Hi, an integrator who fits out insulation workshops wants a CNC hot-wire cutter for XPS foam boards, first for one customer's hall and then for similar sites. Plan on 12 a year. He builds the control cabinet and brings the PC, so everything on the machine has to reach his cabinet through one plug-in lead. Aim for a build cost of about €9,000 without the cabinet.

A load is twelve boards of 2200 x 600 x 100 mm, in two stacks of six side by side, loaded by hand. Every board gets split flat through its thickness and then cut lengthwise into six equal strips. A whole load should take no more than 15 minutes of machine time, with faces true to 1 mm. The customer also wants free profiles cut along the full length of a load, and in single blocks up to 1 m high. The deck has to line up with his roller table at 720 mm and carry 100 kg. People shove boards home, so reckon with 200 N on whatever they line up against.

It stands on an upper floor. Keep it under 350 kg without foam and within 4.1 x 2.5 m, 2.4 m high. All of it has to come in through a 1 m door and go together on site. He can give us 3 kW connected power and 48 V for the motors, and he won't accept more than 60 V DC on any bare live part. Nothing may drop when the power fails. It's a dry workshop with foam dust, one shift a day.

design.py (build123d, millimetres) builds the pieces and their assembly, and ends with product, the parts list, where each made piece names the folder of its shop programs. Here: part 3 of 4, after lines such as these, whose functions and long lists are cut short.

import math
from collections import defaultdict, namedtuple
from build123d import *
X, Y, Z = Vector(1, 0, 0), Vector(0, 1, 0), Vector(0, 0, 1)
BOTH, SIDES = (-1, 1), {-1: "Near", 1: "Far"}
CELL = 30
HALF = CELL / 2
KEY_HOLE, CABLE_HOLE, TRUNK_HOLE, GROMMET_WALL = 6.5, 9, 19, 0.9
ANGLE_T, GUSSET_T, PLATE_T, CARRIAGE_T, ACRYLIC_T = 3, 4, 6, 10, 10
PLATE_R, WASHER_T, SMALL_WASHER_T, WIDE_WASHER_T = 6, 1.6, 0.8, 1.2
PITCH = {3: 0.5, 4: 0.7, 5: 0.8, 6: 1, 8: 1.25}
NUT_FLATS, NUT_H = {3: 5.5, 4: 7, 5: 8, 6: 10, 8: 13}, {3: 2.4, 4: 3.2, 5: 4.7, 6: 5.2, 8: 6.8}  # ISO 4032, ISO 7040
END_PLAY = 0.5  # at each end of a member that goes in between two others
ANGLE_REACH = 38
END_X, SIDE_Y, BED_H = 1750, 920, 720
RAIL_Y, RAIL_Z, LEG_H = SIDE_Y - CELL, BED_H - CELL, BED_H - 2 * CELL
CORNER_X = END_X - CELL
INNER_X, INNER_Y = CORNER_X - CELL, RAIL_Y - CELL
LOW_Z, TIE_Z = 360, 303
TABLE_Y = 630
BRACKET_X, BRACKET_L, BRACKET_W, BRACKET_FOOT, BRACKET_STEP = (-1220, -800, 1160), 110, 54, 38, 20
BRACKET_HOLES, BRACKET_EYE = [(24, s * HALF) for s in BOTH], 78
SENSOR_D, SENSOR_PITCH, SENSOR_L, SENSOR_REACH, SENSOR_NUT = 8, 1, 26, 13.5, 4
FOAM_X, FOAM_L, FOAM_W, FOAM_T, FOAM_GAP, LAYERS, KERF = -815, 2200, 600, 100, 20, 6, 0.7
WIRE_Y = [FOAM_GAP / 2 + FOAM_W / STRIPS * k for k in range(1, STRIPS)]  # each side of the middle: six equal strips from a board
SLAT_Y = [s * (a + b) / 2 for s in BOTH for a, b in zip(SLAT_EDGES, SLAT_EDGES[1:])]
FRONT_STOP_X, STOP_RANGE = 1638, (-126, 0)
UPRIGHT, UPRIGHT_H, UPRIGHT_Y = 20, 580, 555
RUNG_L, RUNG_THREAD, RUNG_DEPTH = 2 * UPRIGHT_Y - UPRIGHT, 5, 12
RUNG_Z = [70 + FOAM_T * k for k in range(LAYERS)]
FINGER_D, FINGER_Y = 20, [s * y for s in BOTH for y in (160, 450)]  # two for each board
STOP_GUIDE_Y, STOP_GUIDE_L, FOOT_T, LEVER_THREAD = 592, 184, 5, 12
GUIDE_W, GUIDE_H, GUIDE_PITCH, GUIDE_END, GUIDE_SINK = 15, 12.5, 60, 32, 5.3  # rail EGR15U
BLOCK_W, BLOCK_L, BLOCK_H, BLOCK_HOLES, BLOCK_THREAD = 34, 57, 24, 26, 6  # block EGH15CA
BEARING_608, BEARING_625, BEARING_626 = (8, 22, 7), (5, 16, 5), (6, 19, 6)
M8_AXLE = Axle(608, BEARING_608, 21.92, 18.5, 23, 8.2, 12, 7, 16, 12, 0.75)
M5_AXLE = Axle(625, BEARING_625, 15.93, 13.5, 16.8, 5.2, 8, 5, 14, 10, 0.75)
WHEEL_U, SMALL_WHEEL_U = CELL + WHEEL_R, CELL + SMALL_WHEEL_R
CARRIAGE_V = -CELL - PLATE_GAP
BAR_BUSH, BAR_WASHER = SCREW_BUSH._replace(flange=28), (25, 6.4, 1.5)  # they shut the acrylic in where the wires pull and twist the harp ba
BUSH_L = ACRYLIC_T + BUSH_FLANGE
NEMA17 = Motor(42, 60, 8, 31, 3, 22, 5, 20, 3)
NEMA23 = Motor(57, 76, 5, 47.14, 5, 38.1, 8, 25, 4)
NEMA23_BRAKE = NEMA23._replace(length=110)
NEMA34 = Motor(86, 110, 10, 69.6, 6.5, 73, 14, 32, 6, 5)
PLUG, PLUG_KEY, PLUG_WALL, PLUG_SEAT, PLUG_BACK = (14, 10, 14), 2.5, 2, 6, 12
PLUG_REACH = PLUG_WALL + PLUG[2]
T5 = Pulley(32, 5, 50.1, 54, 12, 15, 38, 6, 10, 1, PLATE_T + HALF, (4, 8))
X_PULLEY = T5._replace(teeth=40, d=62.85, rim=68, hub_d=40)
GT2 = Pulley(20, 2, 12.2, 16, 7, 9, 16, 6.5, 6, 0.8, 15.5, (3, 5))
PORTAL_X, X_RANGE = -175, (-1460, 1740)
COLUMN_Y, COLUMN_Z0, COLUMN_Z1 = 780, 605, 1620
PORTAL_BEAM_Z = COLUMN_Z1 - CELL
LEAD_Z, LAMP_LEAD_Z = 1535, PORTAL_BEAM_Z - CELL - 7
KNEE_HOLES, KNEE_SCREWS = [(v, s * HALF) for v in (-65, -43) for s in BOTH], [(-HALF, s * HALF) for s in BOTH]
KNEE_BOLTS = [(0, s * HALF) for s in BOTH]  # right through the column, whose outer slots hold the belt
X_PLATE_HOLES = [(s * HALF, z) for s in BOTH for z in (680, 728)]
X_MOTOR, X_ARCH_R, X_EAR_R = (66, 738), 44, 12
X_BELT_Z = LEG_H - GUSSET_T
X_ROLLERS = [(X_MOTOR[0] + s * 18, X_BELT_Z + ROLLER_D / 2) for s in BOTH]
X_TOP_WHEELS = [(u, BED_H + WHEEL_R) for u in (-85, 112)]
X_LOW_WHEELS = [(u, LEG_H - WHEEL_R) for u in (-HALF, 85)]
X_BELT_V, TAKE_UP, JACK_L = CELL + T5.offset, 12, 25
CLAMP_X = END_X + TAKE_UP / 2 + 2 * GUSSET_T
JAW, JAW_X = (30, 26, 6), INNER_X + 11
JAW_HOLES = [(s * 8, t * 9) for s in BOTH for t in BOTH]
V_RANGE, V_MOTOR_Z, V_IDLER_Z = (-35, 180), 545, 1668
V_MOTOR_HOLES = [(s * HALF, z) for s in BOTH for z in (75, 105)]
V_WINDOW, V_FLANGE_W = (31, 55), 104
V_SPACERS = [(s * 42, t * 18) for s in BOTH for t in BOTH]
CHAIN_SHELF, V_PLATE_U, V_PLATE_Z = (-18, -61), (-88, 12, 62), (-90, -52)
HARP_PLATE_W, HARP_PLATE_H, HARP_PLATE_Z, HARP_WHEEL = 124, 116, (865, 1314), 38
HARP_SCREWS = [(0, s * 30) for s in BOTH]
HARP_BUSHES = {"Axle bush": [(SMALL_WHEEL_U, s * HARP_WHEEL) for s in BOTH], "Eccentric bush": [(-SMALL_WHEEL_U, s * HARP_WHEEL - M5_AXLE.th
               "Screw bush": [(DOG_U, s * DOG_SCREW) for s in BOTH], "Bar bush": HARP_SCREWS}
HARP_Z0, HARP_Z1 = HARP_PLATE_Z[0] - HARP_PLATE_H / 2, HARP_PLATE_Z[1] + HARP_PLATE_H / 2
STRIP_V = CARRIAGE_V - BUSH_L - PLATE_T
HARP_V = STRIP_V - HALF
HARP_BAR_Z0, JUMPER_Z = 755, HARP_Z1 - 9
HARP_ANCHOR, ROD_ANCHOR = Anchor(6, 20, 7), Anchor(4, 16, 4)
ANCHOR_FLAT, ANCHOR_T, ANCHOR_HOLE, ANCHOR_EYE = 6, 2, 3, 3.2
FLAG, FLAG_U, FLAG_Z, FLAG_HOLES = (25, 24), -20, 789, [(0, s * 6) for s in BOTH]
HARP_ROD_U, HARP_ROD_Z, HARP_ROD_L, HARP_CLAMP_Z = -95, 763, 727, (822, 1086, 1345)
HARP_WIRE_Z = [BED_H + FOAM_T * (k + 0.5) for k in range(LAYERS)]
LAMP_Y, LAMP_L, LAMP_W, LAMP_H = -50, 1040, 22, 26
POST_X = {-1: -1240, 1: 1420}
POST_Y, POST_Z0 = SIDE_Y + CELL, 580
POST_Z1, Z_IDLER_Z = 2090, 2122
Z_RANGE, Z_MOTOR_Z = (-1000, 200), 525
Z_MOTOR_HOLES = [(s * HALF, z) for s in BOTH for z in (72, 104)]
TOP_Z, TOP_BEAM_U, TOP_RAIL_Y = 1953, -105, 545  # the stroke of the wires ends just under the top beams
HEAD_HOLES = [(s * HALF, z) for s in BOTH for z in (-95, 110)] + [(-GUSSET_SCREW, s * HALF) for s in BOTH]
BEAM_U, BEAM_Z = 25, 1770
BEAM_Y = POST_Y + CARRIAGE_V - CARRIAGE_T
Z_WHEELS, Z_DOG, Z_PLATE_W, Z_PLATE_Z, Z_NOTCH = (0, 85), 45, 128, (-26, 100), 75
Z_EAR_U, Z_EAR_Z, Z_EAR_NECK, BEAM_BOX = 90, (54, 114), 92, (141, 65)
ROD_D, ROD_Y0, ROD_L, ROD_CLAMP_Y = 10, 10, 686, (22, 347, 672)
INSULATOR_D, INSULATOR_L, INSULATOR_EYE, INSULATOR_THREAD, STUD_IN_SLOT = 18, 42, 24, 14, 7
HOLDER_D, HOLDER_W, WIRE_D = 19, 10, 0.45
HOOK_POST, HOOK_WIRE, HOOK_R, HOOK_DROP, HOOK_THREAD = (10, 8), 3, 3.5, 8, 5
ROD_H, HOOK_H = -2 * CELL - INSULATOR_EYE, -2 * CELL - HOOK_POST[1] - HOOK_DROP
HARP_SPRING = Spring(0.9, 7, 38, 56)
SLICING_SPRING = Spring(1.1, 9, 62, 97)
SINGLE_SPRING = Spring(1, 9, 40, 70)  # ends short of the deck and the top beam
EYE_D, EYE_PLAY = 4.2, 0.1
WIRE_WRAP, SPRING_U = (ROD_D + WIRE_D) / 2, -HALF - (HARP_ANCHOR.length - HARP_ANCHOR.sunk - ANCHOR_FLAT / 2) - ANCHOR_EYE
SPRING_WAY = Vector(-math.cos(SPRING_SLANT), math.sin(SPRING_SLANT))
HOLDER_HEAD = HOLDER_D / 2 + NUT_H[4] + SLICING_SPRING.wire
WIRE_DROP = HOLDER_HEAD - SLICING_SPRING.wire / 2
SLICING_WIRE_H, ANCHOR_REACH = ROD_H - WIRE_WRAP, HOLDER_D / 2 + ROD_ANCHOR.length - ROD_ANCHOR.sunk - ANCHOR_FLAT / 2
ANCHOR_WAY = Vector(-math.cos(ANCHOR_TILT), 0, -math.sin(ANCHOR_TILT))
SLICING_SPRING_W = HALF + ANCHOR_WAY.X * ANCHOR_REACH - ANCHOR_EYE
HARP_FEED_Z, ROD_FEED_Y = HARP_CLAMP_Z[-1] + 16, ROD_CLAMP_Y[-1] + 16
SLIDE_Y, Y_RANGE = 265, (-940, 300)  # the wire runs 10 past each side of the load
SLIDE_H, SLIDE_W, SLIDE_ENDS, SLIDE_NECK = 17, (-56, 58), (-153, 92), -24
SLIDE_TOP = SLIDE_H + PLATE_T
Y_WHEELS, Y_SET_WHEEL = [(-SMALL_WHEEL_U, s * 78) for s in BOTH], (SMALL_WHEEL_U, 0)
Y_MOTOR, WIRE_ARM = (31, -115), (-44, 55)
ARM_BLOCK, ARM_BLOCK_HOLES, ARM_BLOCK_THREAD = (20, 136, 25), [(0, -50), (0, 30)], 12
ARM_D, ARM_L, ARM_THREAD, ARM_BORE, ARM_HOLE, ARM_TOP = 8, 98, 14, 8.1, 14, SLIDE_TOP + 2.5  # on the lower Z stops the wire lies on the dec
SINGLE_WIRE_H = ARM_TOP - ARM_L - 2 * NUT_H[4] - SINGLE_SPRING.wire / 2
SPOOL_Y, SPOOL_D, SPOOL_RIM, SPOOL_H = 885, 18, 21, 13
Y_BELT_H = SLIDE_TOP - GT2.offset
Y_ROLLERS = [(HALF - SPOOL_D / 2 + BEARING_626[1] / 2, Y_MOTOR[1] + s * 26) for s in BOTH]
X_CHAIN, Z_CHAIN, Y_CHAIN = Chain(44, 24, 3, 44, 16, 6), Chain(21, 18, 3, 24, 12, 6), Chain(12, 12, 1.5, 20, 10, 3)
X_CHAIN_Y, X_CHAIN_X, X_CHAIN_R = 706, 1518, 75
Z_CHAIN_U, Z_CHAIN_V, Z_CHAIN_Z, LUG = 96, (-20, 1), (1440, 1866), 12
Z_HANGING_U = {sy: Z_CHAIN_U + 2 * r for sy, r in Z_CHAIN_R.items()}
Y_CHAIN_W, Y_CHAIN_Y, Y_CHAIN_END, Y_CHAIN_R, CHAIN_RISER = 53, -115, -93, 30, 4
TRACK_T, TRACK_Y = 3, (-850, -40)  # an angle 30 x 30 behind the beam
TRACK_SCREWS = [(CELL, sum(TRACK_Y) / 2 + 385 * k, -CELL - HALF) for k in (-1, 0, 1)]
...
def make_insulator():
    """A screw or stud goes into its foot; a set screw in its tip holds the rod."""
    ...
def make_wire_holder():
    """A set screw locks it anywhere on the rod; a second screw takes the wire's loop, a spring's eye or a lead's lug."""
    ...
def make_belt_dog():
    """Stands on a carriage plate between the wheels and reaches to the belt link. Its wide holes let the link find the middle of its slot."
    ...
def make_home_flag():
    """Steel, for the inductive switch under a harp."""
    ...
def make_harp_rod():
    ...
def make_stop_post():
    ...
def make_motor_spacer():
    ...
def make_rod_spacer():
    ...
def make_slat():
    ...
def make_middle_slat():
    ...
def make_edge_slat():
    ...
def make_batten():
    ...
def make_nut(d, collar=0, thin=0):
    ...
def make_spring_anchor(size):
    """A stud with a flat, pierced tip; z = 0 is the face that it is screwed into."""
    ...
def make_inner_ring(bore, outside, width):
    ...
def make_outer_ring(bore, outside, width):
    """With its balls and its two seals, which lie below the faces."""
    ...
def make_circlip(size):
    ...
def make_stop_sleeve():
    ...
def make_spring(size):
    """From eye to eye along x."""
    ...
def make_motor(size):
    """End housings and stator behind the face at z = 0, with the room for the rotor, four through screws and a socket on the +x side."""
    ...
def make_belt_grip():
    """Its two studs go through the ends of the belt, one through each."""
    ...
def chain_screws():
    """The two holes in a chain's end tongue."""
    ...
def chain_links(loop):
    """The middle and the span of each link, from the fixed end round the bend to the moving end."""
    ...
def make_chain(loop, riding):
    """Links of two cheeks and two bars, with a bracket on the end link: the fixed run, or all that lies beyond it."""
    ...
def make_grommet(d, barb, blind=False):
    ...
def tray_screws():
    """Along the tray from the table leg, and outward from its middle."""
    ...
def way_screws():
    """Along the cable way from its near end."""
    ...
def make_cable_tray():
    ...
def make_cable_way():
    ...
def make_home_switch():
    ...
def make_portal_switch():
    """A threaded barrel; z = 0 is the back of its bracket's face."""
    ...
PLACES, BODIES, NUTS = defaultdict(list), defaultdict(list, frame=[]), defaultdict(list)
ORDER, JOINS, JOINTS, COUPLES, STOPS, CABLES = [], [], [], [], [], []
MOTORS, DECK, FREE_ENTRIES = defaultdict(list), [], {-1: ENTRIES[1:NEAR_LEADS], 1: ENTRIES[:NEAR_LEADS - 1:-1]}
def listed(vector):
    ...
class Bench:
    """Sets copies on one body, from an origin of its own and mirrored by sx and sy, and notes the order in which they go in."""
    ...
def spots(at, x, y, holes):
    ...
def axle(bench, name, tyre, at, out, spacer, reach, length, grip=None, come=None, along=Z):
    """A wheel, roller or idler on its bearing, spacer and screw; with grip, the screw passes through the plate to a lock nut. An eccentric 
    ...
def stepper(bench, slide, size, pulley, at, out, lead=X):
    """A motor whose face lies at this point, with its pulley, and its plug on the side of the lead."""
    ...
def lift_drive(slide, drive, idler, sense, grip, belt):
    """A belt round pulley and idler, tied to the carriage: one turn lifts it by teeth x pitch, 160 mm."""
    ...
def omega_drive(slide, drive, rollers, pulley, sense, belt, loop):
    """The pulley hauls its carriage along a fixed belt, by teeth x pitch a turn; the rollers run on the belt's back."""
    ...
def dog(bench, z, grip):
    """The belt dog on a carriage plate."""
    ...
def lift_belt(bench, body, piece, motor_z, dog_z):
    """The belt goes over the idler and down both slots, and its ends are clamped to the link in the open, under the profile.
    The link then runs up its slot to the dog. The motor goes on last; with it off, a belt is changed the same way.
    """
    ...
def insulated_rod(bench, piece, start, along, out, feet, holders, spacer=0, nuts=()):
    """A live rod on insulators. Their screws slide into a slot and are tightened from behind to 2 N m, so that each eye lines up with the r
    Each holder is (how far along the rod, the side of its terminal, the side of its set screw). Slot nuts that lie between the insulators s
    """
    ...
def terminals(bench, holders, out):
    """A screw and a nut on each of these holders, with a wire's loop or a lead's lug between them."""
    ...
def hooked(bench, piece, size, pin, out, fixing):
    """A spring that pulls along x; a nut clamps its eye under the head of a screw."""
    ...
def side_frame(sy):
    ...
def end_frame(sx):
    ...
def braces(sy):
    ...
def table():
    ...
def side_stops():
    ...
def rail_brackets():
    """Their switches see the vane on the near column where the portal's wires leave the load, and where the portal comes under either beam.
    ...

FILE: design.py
def front_stop():
    """A ladder on two ball guides, between buffers; two levers clamp it. It stands drawn back, where a switch sees its foot.

    Pushed forward, its fingers set the ends of the boards, and its metal is still 20 beyond the reach of the portal's wires.
    """
    ladder = Bench("front stop")
    for sy in BOTH:
        side, shelf = Bench(sy=sy), Vector(SHELF_X, TABLE_Y, SHELF_Z)
        side.corner(shelf, -Y, -Z, "", "Stop shelf", STOP_SHELF)
        side.screws("Button screw M6x10", spots(shelf - Y * STOP_SHELF.t, -Z, X, STOP_SHELF.holes_b), -Y)
        rail = side.place("Stop rail", (SHELF_X - STOP_GUIDE_L / 2, STOP_GUIDE_Y, SHELF_Z), Z, Y * -sy)
        _, block = side.fit([rail, side.on(ladder.body).place("Stop block", (FRONT_STOP_X, STOP_GUIDE_Y, SHELF_Z), Z, Y)])
        *free, covered = spots(shelf + Z * (GUIDE_H - GUIDE_SINK), -Y, X, SHELF_THREADS)
        side.screws("Cap screw M4x12", free, Z)
        side.screws("Cap screw M4x12", [covered], Z)
        side.push_aside(block, -X * GUIDE_PITCH)
        for limit, at in zip(STOP_RANGE, spots(shelf, -Y, X, SHELF_BUFFERS)):
            STOPS.append({"joint": "front stop", "at": limit, "between": [block, side.add("Slide buffer", at, Z, Y, travel=12)]})
    rack = ladder.aside()
    for s in BOTH:
        foot, out = Vector(FRONT_STOP_X, s * FOOT_Y, BED_H), Y * s
        rack.add("Stop upright", foot - out * UPRIGHT / 2, Z, Y, out)
        if s < 0:
            rack.fit([rack.place("Rung", (FRONT_STOP_X, -RUNG_L / 2, BED_H + z), Y) for z in RUNG_Z], Y)
        rack.screws("Button screw M5x30", [foot + Z * z for z in RUNG_Z], out)
        rack.add("Stop foot", foot, Z, out, out)
        rack.screws("Sunk screw M6x25", spots(foot + out * STOP_FOOT.t, Z, X, STOP_FOOT.holes_b), out)
    roots = [Vector(FRONT_STOP_X - UPRIGHT / 2, y, BED_H + z) for z in RUNG_Z for y in FINGER_Y]
    rack.screws("Button screw M5x30", [p + X * UPRIGHT for p in roots], X)
    rack.fit([rack.place("Stop finger", p, -X) for p in roots], -X)
    ladder.bring(rack)
    ladder.screws("Cap screw M4x10", [p for s in BOTH for p in spots((FRONT_STOP_X, s * FOOT_Y, BED_H + STOP_FOOT.t), Y * s, X, FOOT_HOLES)], Z)
    ladder.bolt([(FRONT_STOP_X, s * (TABLE_Y + HALF), BED_H) for s in BOTH], Z, STOP_FOOT.t, "Clamp lever")
    Bench().home_switch((STOP_SWITCH_X, TABLE_Y + HALF, BED_H), Z, -X, piece="Stop switch")


def through_bolts(bench, points, grip):
    bench.screws("Button screw M6x12", points, Z)
    bench.screws("Nut M6", [Vector(p) - Z * grip for p in points], -Z)


def cable_trays():
    """The tray of the X chain along the near side, and the cable way along the right tie."""
    bed, near, floor = Bench(), Bench(sy=-1), TRAY_Z + TRAY_T
    near.corner((0, TABLE_Y + CELL, TRAY_Z), Y, -Z, "b")
    for s in BOTH:
        near.corner((s * CORNER_X, X_CHAIN_Y, TRAY_Z), X * -s, -Z, "b")
        near.feed_in(near.place("Cable tray", (0, X_CHAIN_Y, TRAY_Z), Z, X * s), Z * 3 * CELL, X * -2 * END_X)
        through_bolts(near, spots((0, X_CHAIN_Y, floor), X * s, Y, tray_screws()), TRAY_T + ANGLE_T)
    near.feed_in(near.lay("X drag chain lower run", *X_CHAIN_SEAT), Z * 3 * CELL, X * -2 * END_X)
    through_bolts(near, spots((X_CHAIN_X, X_CHAIN_Y, floor + X_CHAIN.wall), -X, Y, chain_screws()), X_CHAIN.wall + TRAY_T)
    for y in WAY_ANGLE_Y:
        bed.corner((END_X, y, TRAY_Z), X, -Z, "b")
    bed.add("Cable way", (WAY_X, -WAY_L / 2, TRAY_Z), Z, Y)
    through_bolts(bed, spots((WAY_X, -WAY_L / 2, floor), Y, X, way_screws()), TRAY_T + ANGLE_T)


def column_bench(sy, body="portal"):
    return Bench(body, (PORTAL_X, sy * COLUMN_Y, 0), sy=sy)


def harp_carriage(carriage, z):
    """An acrylic plate with its bushes and four wheels; the upper one has the belt dog."""
    copy, back = carriage.fit([carriage.lay("Harp plate", (0, CARRIAGE_V - ACRYLIC_T / 2, z), X, Z)])[0], (0, CARRIAGE_V - ACRYLIC_T, z)
    for piece, holes in HARP_BUSHES.items():
        JOINS.extend([bush, copy, "glue"] for bush in carriage.fit([carriage.place(piece, p, Y) for p in spots(back, X, Z, holes)], -Y, 15))
    for s, spacer in zip(BOTH, ("Harp eccentric", "Harp spacer")):
        for t in BOTH:
            axle(carriage, "V wheel", "Small wheel", (s * SMALL_WHEEL_U, -HALF, z + t * HARP_WHEEL), Y, spacer, HARP_REACH, 50, BUSH_L)
    if z == HARP_PLATE_Z[1]:
        dog(carriage, z, BUSH_L)
    return copy


def harp(sy):
    """Two wheeled plates, the bar that links them, six springs and the contact rod.

    Each spring's anchor slides in the bar's slot and is locked by its nut at the height of its cut. An insulator that is in the way moves to its next key hole.
    """
    bench = column_bench(sy, "harps").member("Harp bar", (0, HARP_V, HARP_BAR_Z0), Z, X)
    bench.fit([bench.lay("Anchor strip", (0, STRIP_V + PLATE_T / 2, 0), X, Z)], Y)
    bench.add("Home flag", (FLAG_U, STRIP_V + PLATE_T, FLAG_Z), Y)
    bench.screws("Cap screw M4x12", spots((FLAG_U, STRIP_V, FLAG_Z), X, Z, FLAG_HOLES), -Y)
    seats, jumper = [Vector(-HALF, HARP_V, z) for z in HARP_WIRE_Z], Vector(-HALF, HARP_V, JUMPER_Z)
    feet, feed = [(-HALF, HARP_V, z) for z in HARP_CLAMP_Z], (HARP_FEED_Z - HARP_ROD_Z, -X, Y)
    insulated_rod(bench, "Harp rod", (HARP_ROD_U, HARP_V, HARP_ROD_Z), Z, -X, feet, [feed], ROD_SPACER_L, seats + [jumper])
    terminals(bench, [(HARP_ROD_U, HARP_V, HARP_FEED_Z)], -X)
    bench.screws("Washer M6", seats + [jumper], -X)
    bench.screws("Button screw M6x10", [jumper - X * WASHER_T], -X)
    anchors = bench.screws("Spring anchor", seats, -X)
    bench.screws("Nut M6", [p - X * WASHER_T for p in seats], -X)
    bench.hook([bench.place("Harp spring", (SPRING_U, HARP_V, z), Z, SPRING_WAY) for z in HARP_WIRE_Z], anchors)
    plates = []
    for z in HARP_PLATE_Z:
        carriage = bench.aside()
        plates.append(harp_carriage(carriage, z))
        bench.bring(carriage, Y)
        bench.screws("Wide washer M6", spots((0, CARRIAGE_V, z), X, Z, HARP_SCREWS), Y)
        bench.bolt(spots((0, STRIP_V, z), X, Z, HARP_SCREWS), Y, PLATE_T + BUSH_L + BAR_WASHER[2], "Button screw M6x25")
    return bench, plates


def x_belt(sy, loop):
    """The fixed belt, with a toothed clamp and a tensioner at each end of the bed."""
    ends = [Bench(origin=(0, sy * (COLUMN_Y + X_BELT_V), 0), sx=sx) for sx in BOTH]
    for end in ends:
        end.add("Belt clamp", (CLAMP_X, 0, X_BELT_Z), Z, -X, -Z)
        end.screws("Button screw M6x10", spots((CLAMP_X, 0, X_BELT_Z), -X, Y, BELT_CLAMP.slots), -Z)
        end.screws("Nut M6", [(CLAMP_X, 0, RAIL_Z)], X)
        end.screws(f"Button screw M6x{JACK_L}", [(END_X + JACK_L, 0, RAIL_Z)], X)
    belt = ends[1].thread(ends[1].place("X belt", (0, 0, X_BELT_Z), -Z), loop)
    for end in ends:
        end.add("Clamp plate", (JAW_X, 0, X_BELT_Z - T5.belt_t), -Z)
        end.screws("Cap screw M4x10", spots((JAW_X, 0, X_BELT_Z - T5.belt_t - JAW[2]), X, Y, JAW_HOLES), -Z)
    return belt

def portal_side(sy):
    """A column with its harp and both drives, set on its rail."""
    bench, bed = column_bench(sy), Bench(origin=(0, sy * COLUMN_Y, 0), sy=sy)
    column = bench.member("Column", (0, 0, COLUMN_Z0), Z, X * sy)
    for start, way, d, _ in COLUMN_WAYS:
        if d == CABLE_HOLE:
            column.add("Grommet", start + Z * COLUMN_Z0, -way, travel=10)
        elif d == TRUNK_HOLE:
            rubber = column.add("Trunk grommet" if way == Y else "Access plug", start + Z * COLUMN_Z0, -way, travel=10)
            JOINS.append([rubber, f"Column-{len(PLACES['Column'])}", "snap"])
    low = column.end_stop((HALF, -CELL, HARP_Z0 + V_RANGE[0] - BUFFER[0] / 2), -Y)
    column.home_switch((-HALF, -CELL, V_SWITCH_Z), -Y, Z)
    if sy < 0:
        column.corner((0, -CELL, RAIL_Z - ANGLE_T / 2), -Y, Z, "b")  # the vane for the switches on the table rail
    carriages, plates = harp(sy)
    column.bring(carriages, Z, COLUMN_Z1 - HARP_BAR_Z0)
    column.fit([column.place("Slot nut M6", p, X * s, Z) for s in BOTH for p in spots((s * CELL, 0, PORTAL_BEAM_Z), Y, Z, KNEE_SCREWS)], Z, 2 * CELL)
    column.add("Idler bracket", (0, 0, COLUMN_Z1), Z, -Y)
    column.screws("Cap screw M8x20", spots((0, 0, COLUMN_Z1 + GUSSET_T), -Y, X, IDLER_BRACKET.holes_a), Z)
    idler = axle(column, "V idler", "Idler", (0, HALF, V_IDLER_Z), Y, "Idler spacer", IDLER_REACH, 35, GUSSET_T)
    grip, belt = lift_belt(column, "harps", "V belt", V_MOTOR_Z, HARP_PLATE_Z[1])

    foot, face = column.aside(), Vector(0, -CELL - PLATE_T, V_MOTOR_Z)
    foot.fit([foot.lay("V motor plate", face + Y * PLATE_T / 2, X, Z)])
    foot.fit([foot.place("Motor spacer", p, Y) for p in spots(face + Y * PLATE_T, X, Z, V_SPACERS)], Y)
    motor, seat = foot.aside(), face + Y * (PLATE_T + MOTOR_SPACER_L)
    motor.fit([motor.lay("V motor flange", seat + Y * GUSSET_T / 2, X, Z)])
    lift = stepper(motor, "V", NEMA23_BRAKE, T5, seat, Y, Z)
    foot.bring(motor, Y, NEMA23_BRAKE.length)
    foot.screws("Cap screw M6x35", spots(seat + Y * GUSSET_T, X, Z, V_SPACERS), Y)
    shelf, = spots(face, X, Z, [CHAIN_SHELF])
    if sy < 0:
        foot.corner(shelf, -Y, -Z, "")
        foot.screws("Button screw M6x10", spots(shelf - Y * ANGLE_T, -Z, X, CORNER_ANGLE.holes_b), -Y)
    column.bring(foot, -Y)
    column.bolt(spots(face + Y * PLATE_T, X, Z, V_MOTOR_HOLES), -Y, PLATE_T)
    lift_drive("V", lift, idler, -1, grip, belt)

    truck = column.aside()
    carriage = truck.fit([truck.lay("X carriage plate", (0, CELL + PLATE_T / 2, 0), X, Z)])[0]
    drive = stepper(truck, "X", NEMA23, X_PULLEY, (X_MOTOR[0], CELL, X_MOTOR[1]), Y, -Z)
    rollers = [axle(truck, "X roller", "Belt roller", (u, X_BELT_V, z), Y, "Idler spacer", IDLER_REACH, 35, PLATE_T) for u, z in X_ROLLERS]
    column.bring(truck, Y, 100)
    column.bolt(spots((0, CELL, 0), X, Z, X_PLATE_HOLES), Y, PLATE_T)
    for u, z in X_TOP_WHEELS:
        axle(column, "X wheel", "Wheel", (u, X_WHEEL_V, z), Y, "Long eccentric", X_WHEEL_REACH, 80, PLATE_T, along=X)
    bench.bring(column, Z, 300)
    (on_column, z), (beside, _) = X_LOW_WHEELS
    bench.slot_nuts([(on_column, CELL, z)], Y, 8)
    for u, length, grip in ((on_column, 75, None), (beside, 80, PLATE_T)):
        axle(bench, "X wheel", "Wheel", (u, X_WHEEL_V, z), Y, "Wheel standoff", X_WHEEL_REACH, length, grip, -Z)
    if sy < 0:
        bench.fit([Bench(bench.body, sy=sy).lay("X drag chain upper run", *X_CHAIN_SEAT)], -X, 4 * CELL)
        seats = spots(shelf - Y * ANGLE_REACH, X, Y, [(o, 0) for o in PAIR])
        bench.screws("Button screw M6x12", [p - Z * ANGLE_T for p in seats], -Z)
        bench.screws("Nut M6", [p + Z * X_CHAIN.wall for p in seats], Z)

    loop = bench.lay("X belt loop", (X_MOTOR[0], X_BELT_V, X_MOTOR[1]), X, Z)
    omega_drive("X", drive, rollers, X_PULLEY, -1, x_belt(sy, loop), loop)
    for s, limit in zip(BOTH, X_RANGE):
        STOPS.append({"joint": "X", "at": limit, "between": [carriage, bed.buffer((s * INNER_X, CELL + PLATE_T / 2, RAIL_Z + HALF), X * -s)]})
    bed.home_switch((X_SWITCH_X, CELL - SWITCH_GAP - SWITCH[0] / 2, LEG_H), -Z, Y, True, "X home switch")
    STOPS.append({"joint": "V", "at": V_RANGE[0], "between": [plates[0], low]})
    return plates[1]


def portal():
    upper_plates = {sy: portal_side(sy) for sy in BOTH}
    bench, under = Bench("portal", (PORTAL_X, 0, 0)), PORTAL_BEAM_Z - CELL
    beam = bench.member("Portal beam", (0, -MEMBERS["Portal beam"].length / 2, PORTAL_BEAM_Z), Y, X)
    beam.unit("Strip light", (-HALF, LAMP_Y, under), -Z, Y, [(s * (LAMP_L / 2 + 10), 0) for s in BOTH])
    for sy in BOTH:
        STOPS.append({"joint": "V", "at": V_RANGE[1], "between": [upper_plates[sy], beam.buffer((-HALF, sy * (COLUMN_Y + CARRIAGE_V - PLATE_T), under), -Z, "Slide buffer")]})
    bench.bring(beam, X)
    for sy in BOTH:
        column = column_bench(sy)
        for s in BOTH:
            column.plate("Knee plate", (s * CELL, 0, PORTAL_BEAM_Z), Y, Z, X * s, GUSSET_T, KNEE_HOLES)
            column.screws("Button screw M6x10", spots((s * (CELL + GUSSET_T), 0, PORTAL_BEAM_Z), Y, Z, KNEE_SCREWS), X * s)
        column.screws("Cap screw M6x75", spots((-CELL - GUSSET_T, 0, PORTAL_BEAM_Z), Y, Z, KNEE_BOLTS), -X)
        column.screws("Nut M6", spots((CELL + GUSSET_T, 0, PORTAL_BEAM_Z), Y, Z, KNEE_BOLTS), X)


def post_bench(sx, sy, body="frame", steps=ORDER):
    return Bench(body, (POST_X[sx], sy * POST_Y, 0), sx, sy, steps)


def beam_bench(sx, body="beams", steps=ORDER):
    return Bench(body, (POST_X[sx] + sx * BEAM_U, 0, BEAM_Z + CELL), sx, steps=steps)


def slicing_rod(beam, s):
    """On the right the wires turn round the rod to hooks under the beam; on the left their springs hang on collars of the rod."""
    sprung, seats = beam.sx < 0, [Vector(-HALF, s * y, -2 * CELL) for y in WIRE_Y]
    holders = [(y - ROD_Y0, ANCHOR_WAY, ANCHOR_WAY.cross(Y)) for y in WIRE_Y if sprung] + [(ROD_FEED_Y - ROD_Y0, X, -Z)]
    insulated_rod(beam, "Slicing rod", (HALF, s * ROD_Y0, ROD_H), Y * s, -Z, [(HALF, s * y, -2 * CELL) for y in ROD_CLAMP_Y], holders)
    terminals(beam, [(HALF, s * ROD_FEED_Y, ROD_H)], X)
    if sprung:
        faces = [Vector(HALF, s * y, ROD_H) + ANCHOR_WAY * HOLDER_D / 2 for y in WIRE_Y]
        anchors = []
        for face in faces:
            stud = beam.aside()
            anchors.append(stud.add("Rod anchor", face, ANCHOR_WAY))
            stud.add("Nut M4", face, ANCHOR_WAY, come=-ANCHOR_WAY, travel=10)
            beam.bring(stud, ANCHOR_WAY, 15)
        beam.hook([beam.place("Slicing spring", (SLICING_SPRING_W, s * y, SLICING_WIRE_H), Z, -X) for y in WIRE_Y], anchors)
    else:
        beam.bolt(seats, -Z, 0, "Hook post")
        beam.screws("Wire hook", [p - Z * HOOK_POST[1] for p in seats], -Z)


def wire_terminal(head, under):
    """The block under a slide, with the arm, the knob that clamps its lead, and the end of the single wire."""
    block, top = head.aside(), Vector(WIRE_ARM[0], SLIDE_Y + WIRE_ARM[1], ARM_TOP)
    seat, pin = under + X * WIRE_ARM[0], top + Z * (SINGLE_WIRE_H - ARM_TOP)
    block.add("Terminal block", seat, Z, X * head.sx)
    block.add("Wire arm", top, -Z, travel=2 * CELL)
    block.screws("Set screw M4x8", [seat + Vector(0, WIRE_ARM[1] + ARM_D / 2 + 8, -ARM_BLOCK[2] / 2)], Y)
    block.screws("Nut M4", [top - Z * ARM_L], -Z)
    if head.sx < 0:
        hooked(block, "Single spring", SINGLE_SPRING, pin, -Z, "Button screw M4x16")
    else:
        block.screws("Nut M4", [top - Z * (ARM_L + NUT_H[4])], -Z)
        block.screws("Button screw M4x16", [pin - Z * SINGLE_SPRING.wire / 2], -Z)
    head.bring(block, -Z, CELL)
    head.screws("Button screw M4x16", spots(seat + Z * PLATE_T, X, Y, ARM_BLOCK_HOLES), Z)
    head.screws("Terminal knob", [top], Z)


def cross_slide(beam):
    """The wheeled carriage that takes one end of the single wire along a beam. It rolls on over the beam's open end."""
    slide, centre = beam.on("slides"), Vector(0, SLIDE_Y, 0)
    head, under = slide.aside(), centre + Z * SLIDE_H
    carriage = head.fit([head.lay("Slide plate", under + Z * PLATE_T / 2, X, Y)])[0]
    drive = stepper(head, "Y", NEMA17, GT2, centre + Vector(*Y_MOTOR, SLIDE_TOP), -Z, Y)
    rollers = []
    for at in spots(centre + Z * (Y_BELT_H - BEARING_626[2] / 2), X, Y, Y_ROLLERS):
        joint = head.spin("Y roller", at, Z)
        head.add("Roller spacer", at + Z * BEARING_626[2], come=-Z)
        rollers.append((joint, head.fit([head.on(joint).place("Bearing 626 outer", at), head.place("Bearing 626 inner", at)], -Z)[0]))
        head.screws("Button screw M6x20", [at], -Z)
    wire_terminal(head, under)
    for at in spots(centre - Z * HALF, X, Y, Y_WHEELS):
        axle(head, "Y wheel", "Small wheel", at, -Z, "Slide spacer", SLIDE_REACH, 40)
    axle(head, "Y wheel", "Small wheel", centre + Vector(*Y_SET_WHEEL, -HALF), -Z, "Slide eccentric", SLIDE_REACH, 50, PLATE_T, along=Y)
    beam.bring(head, Y, BEAM_Y)
    for s, limit, end in zip(BOTH, Y_RANGE, SLIDE_ENDS):
        at = centre + Vector(HALF, end + limit + s * TALL_BUFFER[0] / 2)
        STOPS.append({"joint": "Y", "at": limit, "between": [carriage, beam.buffer(at, Z, "Tall buffer")]})
        beam.unit("Belt spool", (HALF, s * SPOOL_Y, 0), Z, X, [(0, 0)], SPOOL_H, "Button screw M6x20")
    beam.home_switch((-HALF, Y_SWITCH_Y, 0), Z, Y, True, "Y home switch")
    beam.add("Chain track", (0, (1 - beam.sx) * sum(TRACK_Y) / 2, 0), come=X)
    beam.bolt(TRACK_SCREWS, X, TRACK_T)
    beam.fit([beam.lay("Y drag chain", *Y_CHAIN_SEAT)], X)
    beam.screws("Cap screw M3x5", spots((Y_CHAIN_W, Y_CHAIN_Y, TRACK_H + Y_CHAIN.wall), -Y, X, chain_screws()), Z)
    tongue = under + Vector(Y_CHAIN_W, Y_CHAIN_END, -CHAIN_RISER)
    slide.add("Chain riser", tongue, Z, -Y, X)
    slide.fit([slide.lay("Y drag chain end", *Y_CHAIN_SEAT)], X)
    slide.screws("Cap screw M3x10", spots(tongue - Z * Y_CHAIN.wall, -Y, X, chain_screws()), -Z)
    loop = slide.lay("Y belt loop", centre + Vector(*Y_MOTOR, Y_BELT_H), Y, X)
    belt = beam.thread(beam.lay("Y belt", (HALF, 0, Y_BELT_H), Y, -X), loop)
    omega_drive("Y", drive, rollers, GT2, -beam.sx, belt, loop)


def slicing_end(sx):
    """Two posts and the beam that runs between them."""
    for sy in BOTH:
        bench = post_bench(sx, sy)
        bench.bring(bench.member("Post", (0, 0, POST_Z0), Z, X), Y)
        for s in BOTH:
            bench.corner((s * CELL, -CELL, RAIL_Z), X * s, Y, piece="Post angle", size=POST_ANGLE)

    beam = beam_bench(sx).member("Slicing beam", (0, -BEAM_Y, -CELL), Y, X)
    for s in BOTH:
        slicing_rod(beam, s)
    cross_slide(beam)
    plates = {}
    for sy, piece, tyre in zip(BOTH, ("Z carriage plate", "Far Z carriage plate"), ("Wheel", "Plain wheel")):
        end = post_bench(sx, sy, "beams", beam.steps)
        carriage = end.aside()
        plates[sy] = carriage.fit([carriage.lay(piece, (0, CARRIAGE_V - CARRIAGE_T / 2, BEAM_Z), X, Z)])[0]
        dog(carriage, BEAM_Z + Z_DOG, CARRIAGE_T)
        end.bring(carriage, Y)
        end.screws("Button screw M8x25", spots((0, CARRIAGE_V, BEAM_Z), X, Z, square((BEAM_U, 0), CELL)), Y)
        for z in Z_WHEELS:
            axle(end, "Z wheel", tyre, (WHEEL_U, -HALF, BEAM_Z + z), Y, "Wheel spacer", WHEEL_REACH, 35)
            axle(end, "Z wheel", tyre, (-WHEEL_U, -HALF, BEAM_Z + z), Y, "Eccentric", WHEEL_REACH, 50, CARRIAGE_T)
        box = Vector(BEAM_BOX[0], CARRIAGE_V - CARRIAGE_T, BEAM_Z + BEAM_BOX[1])
        end.add("Junction box", box, -Y, X)
        end.screws("Button screw M6x12", spots(box - Y * GUSSET_T, X, Z, LUG_HOLES), -Y)
    Bench().bring(beam, Z, POST_Z1 - BEAM_Z + 3 * CELL)

    for sy in BOTH:
        post = post_bench(sx, sy)
        for s, limit, edge in zip(BOTH, Z_RANGE, (Z_PLATE_Z[0], Z_NOTCH)):
            STOPS.append({"joint": "Z", "at": limit, "between": [plates[sy], post.end_stop((-HALF, -CELL, BEAM_Z + edge + limit + s * BUFFER[0] / 2), -Y)]})
        post.home_switch((HALF, -CELL, Z_SWITCH_Z), -Y, Z)

        moving, (fixed_u, fixed_z), (moving_u, moving_z) = post.on("beams"), Z_FIXED_LUG, Z_MOVING_LUGS[sy]
        post.plate("Chain anchor", (0, CELL, fixed_z), X, Z, Y, PLATE_T, ANCHOR_HOLES)
        post.add("Anchor spacer", (fixed_u, CELL, fixed_z), -Y)
        post.fit([post.lay(f"{SIDES[sy]} Z drag chain fixed run", *Z_CHAIN_SEAT)], X)
        post.screws("Cap screw M6x60", [(fixed_u, Z_CHAIN_V[0], fixed_z)], -Y)
        moving.add("Chain spacer", (moving_u, CARRIAGE_V, moving_z), Y)
        moving.fit([moving.lay(f"{SIDES[sy]} Z drag chain hanging run", *Z_CHAIN_SEAT)], Y)
        moving.screws("Cap screw M6x45", [(moving_u, Z_CHAIN_V[1], moving_z)], Y)
        yield post


def top_frame(posts):
    bed = Bench()
    for s in BOTH:
        bed.bring(bed.member("Top side rail", (POST_X[-1] + CELL + END_PLAY, s * (POST_Y + HALF), TOP_Z), X, Z), Y * s)
    for post in posts:
        post.plate("Head plate", (0, CELL, TOP_Z), X, Z, Y, PLATE_T, HEAD_HOLES)
        idler = axle(post, "Z idler", "Idler", (0, HALF, Z_IDLER_Z), -Y, "Idler spacer", IDLER_REACH, 35, PLATE_T)
        grip, belt = lift_belt(post, "beams", "Z belt", Z_MOTOR_Z, BEAM_Z + Z_DOG)
        foot = post.aside()
        foot.fit([foot.lay("Z motor plate", (0, CELL + PLATE_T / 2, Z_MOTOR_Z), X, Z)])
        drive = stepper(foot, "Z", NEMA34, T5, (0, CELL + PLATE_T, Z_MOTOR_Z), -Y)
        post.bring(foot, Y)
        post.bolt(spots((0, CELL, Z_MOTOR_Z), X, Z, Z_MOTOR_HOLES), Y, PLATE_T)
        lift_drive("Z", drive, idler, -post.sx, grip, belt)
    faces = {sx: POST_X[sx] + sx * (TOP_BEAM_U - HALF) for sx in BOTH}
    for sx, x in faces.items():
        bed.bring(bed.member("Top beam", (x + sx * HALF, END_PLAY - POST_Y, TOP_Z), Y, Z))
        for s in BOTH:
            bed.corner((x, s * POST_Y, TOP_Z), X * -sx, Y * -s)
    for s in BOTH:
        bed.bring(bed.member("Top inner rail", (faces[-1] + END_PLAY, s * TOP_RAIL_Y, TOP_Z), X, Z))
        for sx, x in faces.items():
            bed.corner((x, s * TOP_RAIL_Y - HALF, TOP_Z), -Y, X * -sx)


def electrics():
    bed, back = Bench(), Vector(END_X, CABINET_Y, BED_H - CABINET[1] / 2)
    bed.unit("Terminal box", back, X, Y, CABINET_HOLES, CABINET_WALL)
    bed.add("Terminal strip", back + X * CABINET_WALL, X, Y, travel=CABINET[2])
    bed.screws("Cap screw M4x6", [back + Vector(CABINET_WALL + 2, s * TERMINAL_SCREW, 0) for s in BOTH], X)
    wall = back + Vector(CABINET[2] / 2, CABINET[0] / 2, 0)
    bed.add("Cabinet socket", wall, Y, Z)
    bed.screws("Cap screw M4x8", spots(wall + Y * 4, Z, X, SOCKET_HOLES), Y)
    bed.add("Terminal lid", back + X * (CABINET[2] + CABINET_WALL / 2), X, Y)
    bed.screws("Cap screw M4x12", spots(back + X * (CABINET[2] + CABINET_WALL), Y, Z, LID_HOLES), X)
    bed.unit("Earth washer", (END_X, EARTH_Y, BUTTON_Z), X, Y, [(0, 0)], WASHER_T)
    for s in BOTH:
        bed.unit("Stop button", (SIDE_BUTTON_X[s], s * SIDE_Y, BUTTON_Z), Y * s, X)
        bed.unit("Stop button", (END_X, s * END_BUTTON_Y, BUTTON_Z), X, Y)
    post_bench(-1, 1).unit("Beacon", (BEACON_U, HALF, TOP_Z + CELL), Z, X)


def load():
    bed = Bench()
    for s in BOTH:
        under = [copy for copy, y in zip(DECK, SLAT_Y) if y * s > 0]
        for layer in range(LAYERS):
            board = bed.add("Foam board", (FOAM_X, s * (FOAM_W + FOAM_GAP) / 2, BED_H + layer * FOAM_T), come=-X, travel=END_X + FOAM_X + FOAM_L)
            JOINS.extend([board, below, "rests"] for below in under)
            under = [board]


# ---------------------------------------------------------------- wires and cables


def route(bench, r, *corners):
    """Points and directions along straight runs with bends of radius r between them."""
    p = [bench.point(c) for c in corners]
    ways = [(b - a).normalized() for a, b in zip(p, p[1:])]
    marks = [(p[0], ways[0])]
    for corner, before, after in zip(p[1:], ways, ways[1:]):
        back = r * math.tan(math.radians(before.get_angle(after)) / 2)
        marks += [(corner - before * back, before), (corner + after * back, after)]
    marks.append((p[-1], ways[-1]))
    return [[bench.body, listed(at), listed(way)] for k, (at, way) in enumerate(marks) if not k or (at - marks[k - 1][0]).dot(way) > 0.01]


def cable(d, *stretches, finish="black rubber"):
    CABLES.append({"d": d, "finish": finish, "through": [mark for stretch in stretches for mark in stretch]})


def in_chain(bench, moving, loop, seat, travel, inward=0, across=0):
    """A cable's way through a drag chain: along the links that never lift, round the bend, and on to the moving end."""
    (origin, x, y), links = seat, chain_links(loop)[loop.links - 1:]

    def mark(body, at, span):
        way = span.normalized()
        at += Z.cross(way) * inward
        return [body, listed(bench.point(origin + x * at.X + y * at.Y + x.cross(y) * across)), listed(bench.way(x * way.X + y * way.Y))]

    lying = (loop.links - 1) * loop.chain.pitch - travel
    return [mark(bench.body, X * lying, X)] * (lying > 0) + [mark(moving, *link) for link in links]


def cutting_wires():
    """Nickel-chromium 80/20. The portal's wires turn round the rods to their springs; on the beams a copper braid takes the current past each spring."""
    u, eye = HARP_ROD_U - WIRE_WRAP, Vector(SPRING_U, COLUMN_Y + HARP_V)
    half = [eye + SPRING_WAY * far for far in (HARP_SPRING.fitted + EYE_D / 2, (u - SPRING_U) / SPRING_WAY.X)]
    for z in HARP_WIRE_Z:
        cable(WIRE_D, route(Bench("harps", (PORTAL_X, 0, z)), WIRE_WRAP, *mirrored([(p.X, p.Y) for p in half])), finish="steel")
    left, right, ends = beam_bench(-1), beam_bench(1), []
    rod, hook = Vector(HALF, 0, ROD_H), Vector(-HALF + HOOK_R + HOOK_WIRE / 2, 0, HOOK_H)
    for y in [Y * s * y for s in BOTH for y in WIRE_Y]:
        loop = y + Vector(SLICING_SPRING_W - SLICING_SPRING.fitted - EYE_D / 2, 0, SLICING_WIRE_H)
        level = route(Bench("beams"), 0, left.point(loop), right.point(y + rod - Z * WIRE_WRAP))
        turn = [["beams", listed(right.point(y + rod + X * WIRE_WRAP)), listed(Z)]]
        cable(WIRE_D, level, turn, route(right, 0, y + rod + Z * WIRE_WRAP, y + hook), finish="steel")
        ends.append((left, y + rod + ANCHOR_WAY * (HOLDER_D / 2 + NUT_H[4]), loop))
    pin = Vector(WIRE_ARM[0], SLIDE_Y + WIRE_ARM[1], SINGLE_WIRE_H)
    loop = pin - X * (SINGLE_SPRING.fitted + EYE_PLAY + EYE_D / 2)
    cable(WIRE_D, route(Bench("slides"), 0, left.point(loop), right.point(pin - X * 2)), finish="steel")
    for bench, pin, loop in ends + [(left.on("slides"), pin, loop)]:
        cable(1.5, route(bench, 5, pin - Y * 2, pin + Vector(-5, -14), loop + Vector(5, -14), loop), finish="copper")


def feed(sy, y):
    """From the next free terminal out of the box, down into its lane of the cable way, and along it as far as y."""
    along, depth = FREE_ENTRIES[sy].pop(0)
    x, z = END_X + depth, TRAY_Z + TRAY_T + 7 + 7 * (len(FREE_ENTRIES[sy]) // LANES)
    return [(x, CABINET_Y + along, BED_H - (CABINET[1] + TERMINALS[1]) / 2), (x, CABINET_Y + along, z), (x, sy * y, z)]


def portal_cables():
    """Nine leads pass the X chain, run on under the near lift motor and rise beside it. With the access plugs out, a draw rod pulls the far four through the beam."""
    near, far = (column_bench(sy) for sy in BOTH)
    window, reach, lying = V_MOTOR_Z + V_WINDOW[1] - 8, NEMA23.side / 2 + PLUG_REACH, -CELL - SWITCH[2] / 2
    over, door, lamp = window + 44, LAMP_LEAD_Z + 2, PORTAL_BEAM_Z - CELL - HALF
    x_plug, v_plug = CELL - NEMA23.length + PLUG_BACK, HALF - T5.offset - NEMA23_BRAKE.length + PLUG_BACK
    lug = Vector(HARP_ROD_U - WIRE_DROP, HARP_V, HARP_FEED_Z + 2)
    to_v_motor = [(0, v_plug, over), (0, v_plug, V_MOTOR_Z + reach)]
    to_x_motor = [(X_MOTOR[0], x_plug, LEG_H + 10), (X_MOTOR[0], x_plug, X_MOTOR[1] - reach)]
    to_switch = [(CELL + 4, -50, over), (CELL + 4, -50, BED_H), (-HALF, lying, BED_H + 4), (-HALF, lying, V_SWITCH_Z - SWITCH[0] / 2)]
    to_harp = [(-10, 0, LEAD_Z), (-CELL - 8, 0, LEAD_Z)]
    to_lamp = [(0, -18, window), (0, -18, door), (0, -34, door), (4, -46, door), (4, -110, door), (-HALF, -150, lamp), (-HALF, LAMP_L / 2 - LAMP_Y - COLUMN_Y, lamp)]

    def lead(d, across, inward, u, z, corners, harp=None):
        """From the cable way, in between the two near struts, through its place in the chain, and up at u as far as z."""
        (x, y, low), gap, wall = X_CHAIN_SEAT[0], TABLE_Y + across, TRAY_Z + TRAY_H + 22 + inward
        y, run = y + across, feed(-1, gap)
        entering = route(Bench(), 3 * d, *run, (run[-1][0], -gap, wall), (INNER_X, -gap, wall), (x + 125, -y, wall), (x + 75, -y, low + inward), (x, -y, low + inward))
        v, high = y - COLUMN_Y, low + 2 * X_CHAIN_R - inward
        leaving = route(Bench("portal"), 3 * d, *map(near.point, [(CHAIN_SHELF[0] - CELL, v, high), (u, v, high), (u, v, z)]), *corners(v))
        loop = [[harp.body, listed(harp.point((-150, HARP_V + 15, LEAD_Z - 50))), listed(-Z)], *route(harp.on("harps"), 0, lug + Z * 25, lug)] if harp else []
        cable(d, entering, in_chain(Bench(sy=-1), "portal", X_LOOP, X_CHAIN_SEAT, X_RANGE[1], inward, across), leaving, loop)

    def here(*corners, u=None):
        return lambda v: [near.point(p) for p in [(u, v, window)] * (u is not None) + list(corners)]

    def beyond(u, v, z, *corners):
        """Through the window, up the near column and along the beam."""
        top = u, v, PORTAL_BEAM_Z + z
        return lambda lane: here((u, v, window), top, u=u)(lane) + [far.point(p) for p in (top, *corners)]

    def down(u, v):
        return (u, v, window), (u, -2 * CELL, window)

    lead(7, -15, -4, 55, over, here(*to_v_motor))
    lead(6, 15, -4, 75, over, here(*to_x_motor))
    lead(3, 0, -4, 45, window + HALF, here(*to_switch))
    lead(5, -15, 4, 65, window, here((-10, 0, window), *to_harp, u=-10), near)
    lead(3, 8, 4, 85, window, here(*to_lamp, u=0))
    lead(7, -8, -4, 55, window, beyond(-4, 14, -2.5, *down(-4, 14), (-4, -2 * CELL, over), *to_v_motor))
    lead(6, 8, -4, 55, window, beyond(3.5, 14, -3, *down(3.5, 14), (X_MOTOR[0], -2 * CELL, window), (X_MOTOR[0], -2 * CELL, over), *to_x_motor))
    lead(3, -8, 4, 65, window, beyond(4.5, 6, 3.5, *down(4.5, 6), *to_switch))
    lead(5, 15, 4, 85, window, beyond(-1.5, -12, 4.5, (-1.5, -12, LEAD_Z + CELL), (-1.5, 0, LEAD_Z), to_harp[1]), far)
    bar = Vector(-HALF - WASHER_T, HARP_V, JUMPER_Z + 5)
    for column in (near, far):
        cable(4, route(column.on("harps"), 12, lug + Y * 4, lug + Vector(0, 22, 4), lug + Vector(45, 8, 4), bar))


def beam_cables(sx):
    """Each box feeds its rod; the far one also the slide, and the near one its home switch."""
    beam, slide = beam_bench(sx), beam_bench(sx, "slides")
    w, lid, h, behind = BEAM_BOX[0] - BEAM_U, BEAM_Y - JUNCTION[2], BEAM_BOX[1] - CELL, 2 * CELL + 12
    for s in BOTH:
        y = s * ROD_FEED_Y
        crown = [[beam.body, listed(beam.point((behind, s * (lid - 75), h + 42))), listed(Vector(0, -s, -0.3).normalized())]]
        start = Vector(w - 20, s * lid, h + 20)
        cable(5, route(beam, 0, start, start + Vector(-3, -s * 8, 6)), crown, route(beam, 15, (behind, y, -20), (behind, y, ROD_H), (HALF + HOLDER_HEAD + 4, y, ROD_H)))
    face, level, end = CELL + 4, Y_CHAIN_H + Y_CHAIN_RISE - 1, SLIDE_Y + Y_CHAIN_END
    lying = route(beam, 18, (w, lid, h - 10), (w, lid - 60, h - 10), (face, lid - 140, Y_CHAIN_H), (face, 60, Y_CHAIN_H), (Y_CHAIN_W, 0, Y_CHAIN_H + 1), (Y_CHAIN_W, Y_CHAIN_Y, Y_CHAIN_H + 1))
    plug, rise = Vector(Y_MOTOR[0], SLIDE_Y + Y_MOTOR[1] + NEMA17.side / 2 + PLUG_REACH, SLIDE_TOP + NEMA17.length - PLUG_BACK), SLIDE_Y + 2 * CELL
    # The slide's lead rises where the plate narrows, and so stays clear of the front stop's fingers
    rising = route(slide, 18, (Y_CHAIN_W, end, level), (Y_CHAIN_W, end + 3, level), (Y_CHAIN_W, end + 12, level - 2), (Y_CHAIN_W, rise, level - 2), (Y_CHAIN_W, rise, plug.Z), plug + Y * 20, plug)
    cable(6, lying, in_chain(beam, "slides", Y_LOOP, Y_CHAIN_SEAT, Y_RANGE[1], 1), rising)
    knob = Vector(WIRE_ARM[0], SLIDE_Y + WIRE_ARM[1] - ARM_D / 2, ARM_TOP)
    cable(3, route(slide, 0, plug + Y * 5, plug + Y * 40), route(slide, 9, knob + Vector(8, -24, 24), knob + Vector(0, -18, 0), knob))
    y, top, switch = 8 - BEAM_Y, h + JUNCTION[1] / 2, SWITCH_RISER + SWITCH[2] / 2
    cable(3, route(beam, 9, (w - 20, y, top), (w - 20, y, top + 14), (-HALF, y, top + 14), (-HALF, y, switch), (-HALF, Y_SWITCH_Y - SWITCH[0] / 2, switch)))

def frame_cables():
    bed, middle = Bench(), BED_H - CABINET[1] / 2

    def to_post(sx, sy, lane, x):
        """On to a post; those for the left end are tied along the inside of the lower rail."""
        run = feed(sy, INNER_Y - 14 - 12 * lane)
        _, y, z = run[-1]
        if sx < 0:
            run.append((INNER_X - 40, y, z))
            y, z = sy * (RAIL_Y - 6), LOW_Z - 24 + 8 * lane
            run.append((INNER_X - 200, y, z))
        return run + [(x, y, z), (x, y, LOW_Z + 70)]

    cable(16, route(bed, 0, (END_X + CABINET[2] / 2, CABINET_Y + TERMINALS[0] / 2, middle), (END_X + CABINET[2] / 2, CABINET_Y + CABINET[0] / 2, middle)))
    along, depth = ENTRIES[0]
    x, y, z = END_X + depth, CABINET_Y + along, BED_H - CABINET[1] - CELL
    cable(5, route(bed, 15, (x, y, middle - TERMINALS[1] / 2), (x, y, z), (END_X + 3, EARTH_Y, z), (END_X + 3, EARTH_Y, BUTTON_Z - 6)), finish="#7aa82a plastic")
    for k, foot in enumerate(BRACKET_X):
        x, y, z, tail = foot + BRACKET_EYE, -TABLE_Y - 6 - 4 * k, LEG_H - 2, -TABLE_Y - CELL - BRACKET_STEP / 2
        run, low = feed(-1, 22 - y), TRAY_Z + 3 * CELL
        run += [(run[-1][0], y - 22, low), (END_X - HALF, y - 22, low), (END_X - HALF, y - 22, z), (INNER_X, y, z)]
        if x < 0:
            run += [(90, y, z), (40, y - 27, z), (-40, y - 27, z), (-90, y, z)]  # under the table rail, round its leg
        cable(3, route(bed, 9, *run, (x, y, z), (x, tail, z), (x, tail, RAIL_Z - SENSOR_D / 2)))
    for sy in BOTH:
        for sx in BOTH[::-1]:
            post, v = post_bench(sx, sy), sum(Z_CHAIN_V) / 2

            def lead(lane, u, v, *more):
                run = to_post(sx, sy, lane, post.point((u, 0)).X)
                return run + [post.point(p) for p in ((u, v, run[-1][2]), *more)]

            rear, reach = CELL + PLATE_T + NEMA34.length - PLUG_BACK, NEMA34.side / 2 + PLUG_REACH
            cable(7, route(bed, 21, *lead(0, 90, 70 if sx > 0 else rear, (90, rear, Z_MOTOR_Z), (reach, rear, Z_MOTOR_Z))))
            fixed, hanging, (mouth, end) = Z_CHAIN_U, Z_HANGING_U[sy], Z_CHAIN_Z
            over = mouth + 50
            for d, lane, du, dv, entry in ((7, 1, 0, -3.5, 0), (5, 5, 7, 4, 12)):
                edge, box = (CELL + 4 + du, CELL - 4), Vector(BEAM_BOX[0] + HALF - entry, BEAM_Y - POST_Y - 20 - entry, BEAM_Z + BEAM_BOX[1] + JUNCTION[1] / 2)
                rising = route(bed, 3 * d, *lead(lane, *edge, (*edge, over - 120), (edge[0] + 20, edge[1], over), (fixed, v + dv, over), (fixed, v + dv, mouth)))
                leaving = route(post.on("beams"), 3 * d, (hanging, v + dv, end), (hanging, v + dv, end + 36 + entry), (box.X, box.Y, end + 36 + entry), box)
                cable(d, rising, in_chain(post, "beams", Z_LOOPS[sy], Z_CHAIN_SEAT, Z_RANGE[1], across=-dv), leaving)
            cable(3, route(bed, 9, *lead(2, 20, 0, (20, 0, POST_Z1 + 15), (HALF, -CELL - 5, POST_Z1 + 15), (HALF, -CELL - 5, Z_SWITCH_Z + SWITCH[0] / 2))))
        y, z = sy * (COLUMN_Y + CELL - SWITCH_GAP - SWITCH[0]), LEG_H - SWITCH_RISER - SWITCH[2] / 2
        leg, outside = sy * (INNER_Y - 4), -END_X - 4
        round_leg = [(6 - INNER_X, leg, LOW_Z + 70), (outside, leg, LOW_Z + 70), (outside, leg, z), (outside, y - sy * 15, z), (X_SWITCH_X, y - sy * 15, z), (X_SWITCH_X, y, z)]
        cable(3, route(bed, 9, *to_post(-1, sy, 3, 6 - INNER_X), *round_leg))
        x, y, z = SIDE_BUTTON_X[sy], sy * (SIDE_Y + BUTTON_BOX[2] / 2), BUTTON_Z - BUTTON_BOX[1] / 2
        cable(5, route(bed, 15, *to_post(-1, sy, 5 + sy, x), (x, y, LOW_Z + 70), (x, y, z)))
        x, y = END_X + BUTTON_BOX[2] / 2, sy * END_BUTTON_Y
        cable(5, route(bed, 15, *feed(sy, END_BUTTON_Y), (x, y, z - CELL), (x, y, z)))
        if sy > 0:
            y, z = TABLE_Y + HALF, BED_H + SWITCH[2] / 2
            cable(3, route(bed, 9, *feed(sy, y), (END_X + 8, y, LEG_H), (END_X + 8, y, z), (STOP_SWITCH_X + SWITCH[0] / 2, y, z)))
            cable(4, route(bed, 12, *lead(4, -20, 0, (-20, 0, POST_Z1 + 20), (-90, HALF - 8, POST_Z1 + 20), (-130, HALF, TOP_Z + CELL + 20), (BEACON_U + 28, HALF, TOP_Z + CELL + 20))))


def lay_out():
    for s in BOTH:
        side_frame(s)
    for s in BOTH:
        end_frame(s)
    for s in BOTH:
        braces(s)
    table()
    cable_trays()
    portal()
    side_stops()
    rail_brackets()
    front_stop()
    top_frame([post for sx in BOTH for post in slicing_end(sx)])
    electrics()
    cutting_wires()
    portal_cables()
    for s in BOTH:
        beam_cables(s)
    frame_cables()
    load()
    for group in ORDER:
        if "steps" in group:
            group["steps"] = [step for step in group["steps"] if step["put"]]


def copies(name, piece):
    return [place * piece for place in PLACES[name]]


def made(material, finish, *names, **more):
    return {name: {"folder": name.lower().replace(" ", "_"), "material": material, "finish": finish, **more} for name in names}


def bought(name, material, finish, grams=None, threads=None, **more):
    return {"bought": name, "material": material, "finish": finish, **({"grams": grams} if grams else {}), **({"threads": threads} if threads else {}), **more}


def tapped(d, start, end, male=False, pitch=0):
    return {"male": male, "d": d, "pitch": pitch or PITCH[d], "from": list(start), "to": list(end)}


def motor_pieces(slide, name, grams, threads=None):
    return {f"{slide} motor": bought(name, "steel", "black paint", grams[0], threads), f"{slide} motor rotor": bought(name, "steel", "steel", grams[1])}


def pulley_piece(name, size, motor):
    z, bore = -(size.width + size.hub_l) / 2, motor.shaft
    return bought(f"timing pulley {name}, {size.teeth} teeth, bore {bore}", "aluminium", "aluminium", threads=[tapped(size.screw[0], (bore / 2, 0, z), (size.hub_d / 2, 0, z))])


def guide_pieces():
    name, threads = f"profile rail EGR15U x {STOP_GUIDE_L} with block EGH15CA", [tapped(4, (x, y, BLOCK_H), (x, y, BLOCK_H - BLOCK_THREAD)) for x, y in square((0, 0), BLOCK_HOLES)]
    return {"Stop rail": bought(name, "steel", "steel"), "Stop block": bought(name, "steel", "blackened steel", 92, threads)}


def spring_piece(size, newtons):
    return bought(f"tension spring {size.wire} x {size.d}, free {size.free}, {newtons} N at {size.fitted}", "stainless spring steel 301", "stainless steel")


def anchor_piece(size):
    thread = tapped(size.d, (0, 0, size.length - size.sunk - ANCHOR_FLAT), (0, 0, -size.sunk), True)
    return bought(f"anchor stud M{size.d} x {size.length} with eye, for tension springs", "steel", "zinc steel", threads=[thread])


def chain_piece(size, r):
    return bought(f"drag chain {size.height - 2 * size.wall:g} x {size.width - 2 * size.wall:g}, R{r}, with end brackets", "PA6", "black plastic")


# Axles end in lock nuts. Set screws of pulleys and screws in tapped plates take medium thread lock, but none near the acrylic, which it crazes.
STANDARDS = {"Cap screw": "ISO4762", "Button screw": "ISO7380", "Sunk screw": "ISO10642", "Set screw": "ISO4026", "Wood screw": "WOOD", "Stud": "ROD", "Nut": "ISO4032", "Lock nut": "ISO7040", "Washer": "ISO7089"}
STUD = tapped(6, (0, 0, 0), (0, 0, -STUD_IN_SLOT), True)
# Each motor: holding torque in N m, its pulley, top speed in mm/s, brake. It is run at 0.7 of that torque.
RATINGS = {"X": (1.9, X_PULLEY, 33, False), "V": (1.9, T5, 17, True), "Z": (4.5, T5, 17, True), "Y": (0.65, GT2, 33, False)}


def drive(slide, motors):
    # The force is that of all motors of the axis, two each on X, V and Y and four on Z; "by" names only the first
    torque, pulley, speed, brake = RATINGS[slide]
    force = len(motors) * 2000 * math.pi * torque / (pulley.teeth * pulley.pitch)
    return {"joint": slide, "by": motors[0], "rated": int(0.7 * force), "peak": int(force), "speed": speed, "brake": brake}


if __name__ == "__main__":
    lay_out()
    assembly = Compound(children=[
        *copies("X rail", make_x_rail()),  # X rail
        *copies("Leg", make_leg()),  # Leg
        *copies("End beam", make_end_beam()),  # End beam
        *copies("End tie", make_end_tie()),  # End tie
        *copies("Corner leg", make_corner_leg()),  # Corner leg
        *copies("End strut", make_end_strut()),  # End strut
        *copies("Lower rail", make_lower_rail()),  # Lower rail
        *copies("T gusset", make_t_gusset()),  # T gusset
        *copies("Table leg", make_table_leg()),  # Table leg
        *copies("Foot gusset", make_foot_gusset()),  # Foot gusset
        *copies("Top gusset", make_top_gusset()),  # Top gusset
        *copies("Table rail", make_table_rail()),  # Table rail
        *copies("Bearer", make_bearer()),  # Bearer
        *copies("Corner angle", make_corner_angle()),  # Corner angle
        *copies("Rail bracket", make_rail_bracket()),  # Rail bracket
        *copies("Portal switch", make_portal_switch()),  # Portal switch
        *copies("Switch nut", make_nut(SENSOR_D, thin=SENSOR_NUT)),  # Switch nut
        *copies("Batten", make_batten()),  # Batten
        *copies("Slat", make_slat()),  # Slat
        *copies("Middle slat", make_middle_slat()),  # Middle slat
        *copies("Edge slat", make_edge_slat()),  # Edge slat
        *copies("Cable tray", make_cable_tray()),  # Cable tray
        *copies("Cable way", make_cable_way()),  # Cable way
        *copies("X drag chain lower run", make_chain(X_LOOP, riding=False)),  # X drag chain lower run
        *copies("Column", make_column()),  # Column
        *copies("Grommet", make_grommet(CABLE_HOLE, 0.25)),  # Grommet
        *copies("Trunk grommet", make_grommet(TRUNK_HOLE, 0.35)),  # Trunk grommet
        *copies("Access plug", make_grommet(TRUNK_HOLE, 0.35, blind=True)),  # Access plug
        *copies("Harp bar", make_harp_bar()),  # Harp bar
        *copies("Anchor strip", make_anchor_strip()),  # Anchor strip
        *copies("Home flag", make_home_flag()),  # Home flag
        *copies("Harp rod", make_harp_rod()),  # Harp rod
        *copies("Insulator", make_insulator()),  # Insulator
        *copies("Wire holder", make_wire_holder()),  # Wire holder
        *copies("Rod spacer", make_rod_spacer()),  # Rod spacer
        *copies("Spring anchor", make_spring_anchor(HARP_ANCHOR)),  # Spring anchor
        *copies("Harp spring", make_spring(HARP_SPRING)),  # Harp spring
        *copies("Harp plate", make_harp_plate()),  # Harp plate
        *copies("Axle bush", make_axle_bush()),  # Axle bush
        *copies("Eccentric bush", make_eccentric_bush()),  # Eccentric bush
        *copies("Screw bush", make_screw_bush()),  # Screw bush
        *copies("Bar bush", make_bar_bush()),  # Bar bush
        *copies("Wheel", make_wheel()),  # Wheel
        *copies("Plain wheel", make_plain_wheel()),  # Plain wheel
        *copies("Bearing 608 outer", make_outer_ring(*BEARING_608)),  # Bearing 608 outer
        *copies("Bearing 608 inner", make_inner_ring(*BEARING_608)),  # Bearing 608 inner
        *copies("Circlip", make_circlip(M8_AXLE)),  # Circlip
        *copies("Eccentric", make_eccentric()),  # Eccentric
        *copies("Wheel spacer", make_wheel_spacer()),  # Wheel spacer
        *copies("Small wheel", make_small_wheel()),  # Small wheel
        *copies("Bearing 625 outer", make_outer_ring(*BEARING_625)),  # Bearing 625 outer
        *copies("Bearing 625 inner", make_inner_ring(*BEARING_625)),  # Bearing 625 inner
        *copies("Small circlip", make_circlip(M5_AXLE)),  # Small circlip
        *copies("Harp eccentric", make_harp_eccentric()),  # Harp eccentric
        *copies("Harp spacer", make_harp_spacer()),  # Harp spacer
        *copies("Side stop", make_side_stop()),  # Side stop
        *copies("Portal beam", make_portal_beam()),  # Portal beam
        *copies("Belt dog", make_belt_dog()),  # Belt dog
        *copies("Belt grip", make_belt_grip()),  # Belt grip
        *copies("Belt link", make_belt_link()),  # Belt link
        *copies("Stop post", make_stop_post()),  # Stop post
        *copies("Stop sleeve", make_stop_sleeve()),  # Stop sleeve
        *copies("Home switch", make_home_switch()),  # Home switch
        *copies("V motor plate", make_v_motor_plate()),  # V motor plate
        *copies("Motor spacer", make_motor_spacer()),  # Motor spacer
        *copies("V motor flange", make_v_motor_flange()),  # V motor flange
        *copies("V motor", make_motor(NEMA23_BRAKE)),  # V motor
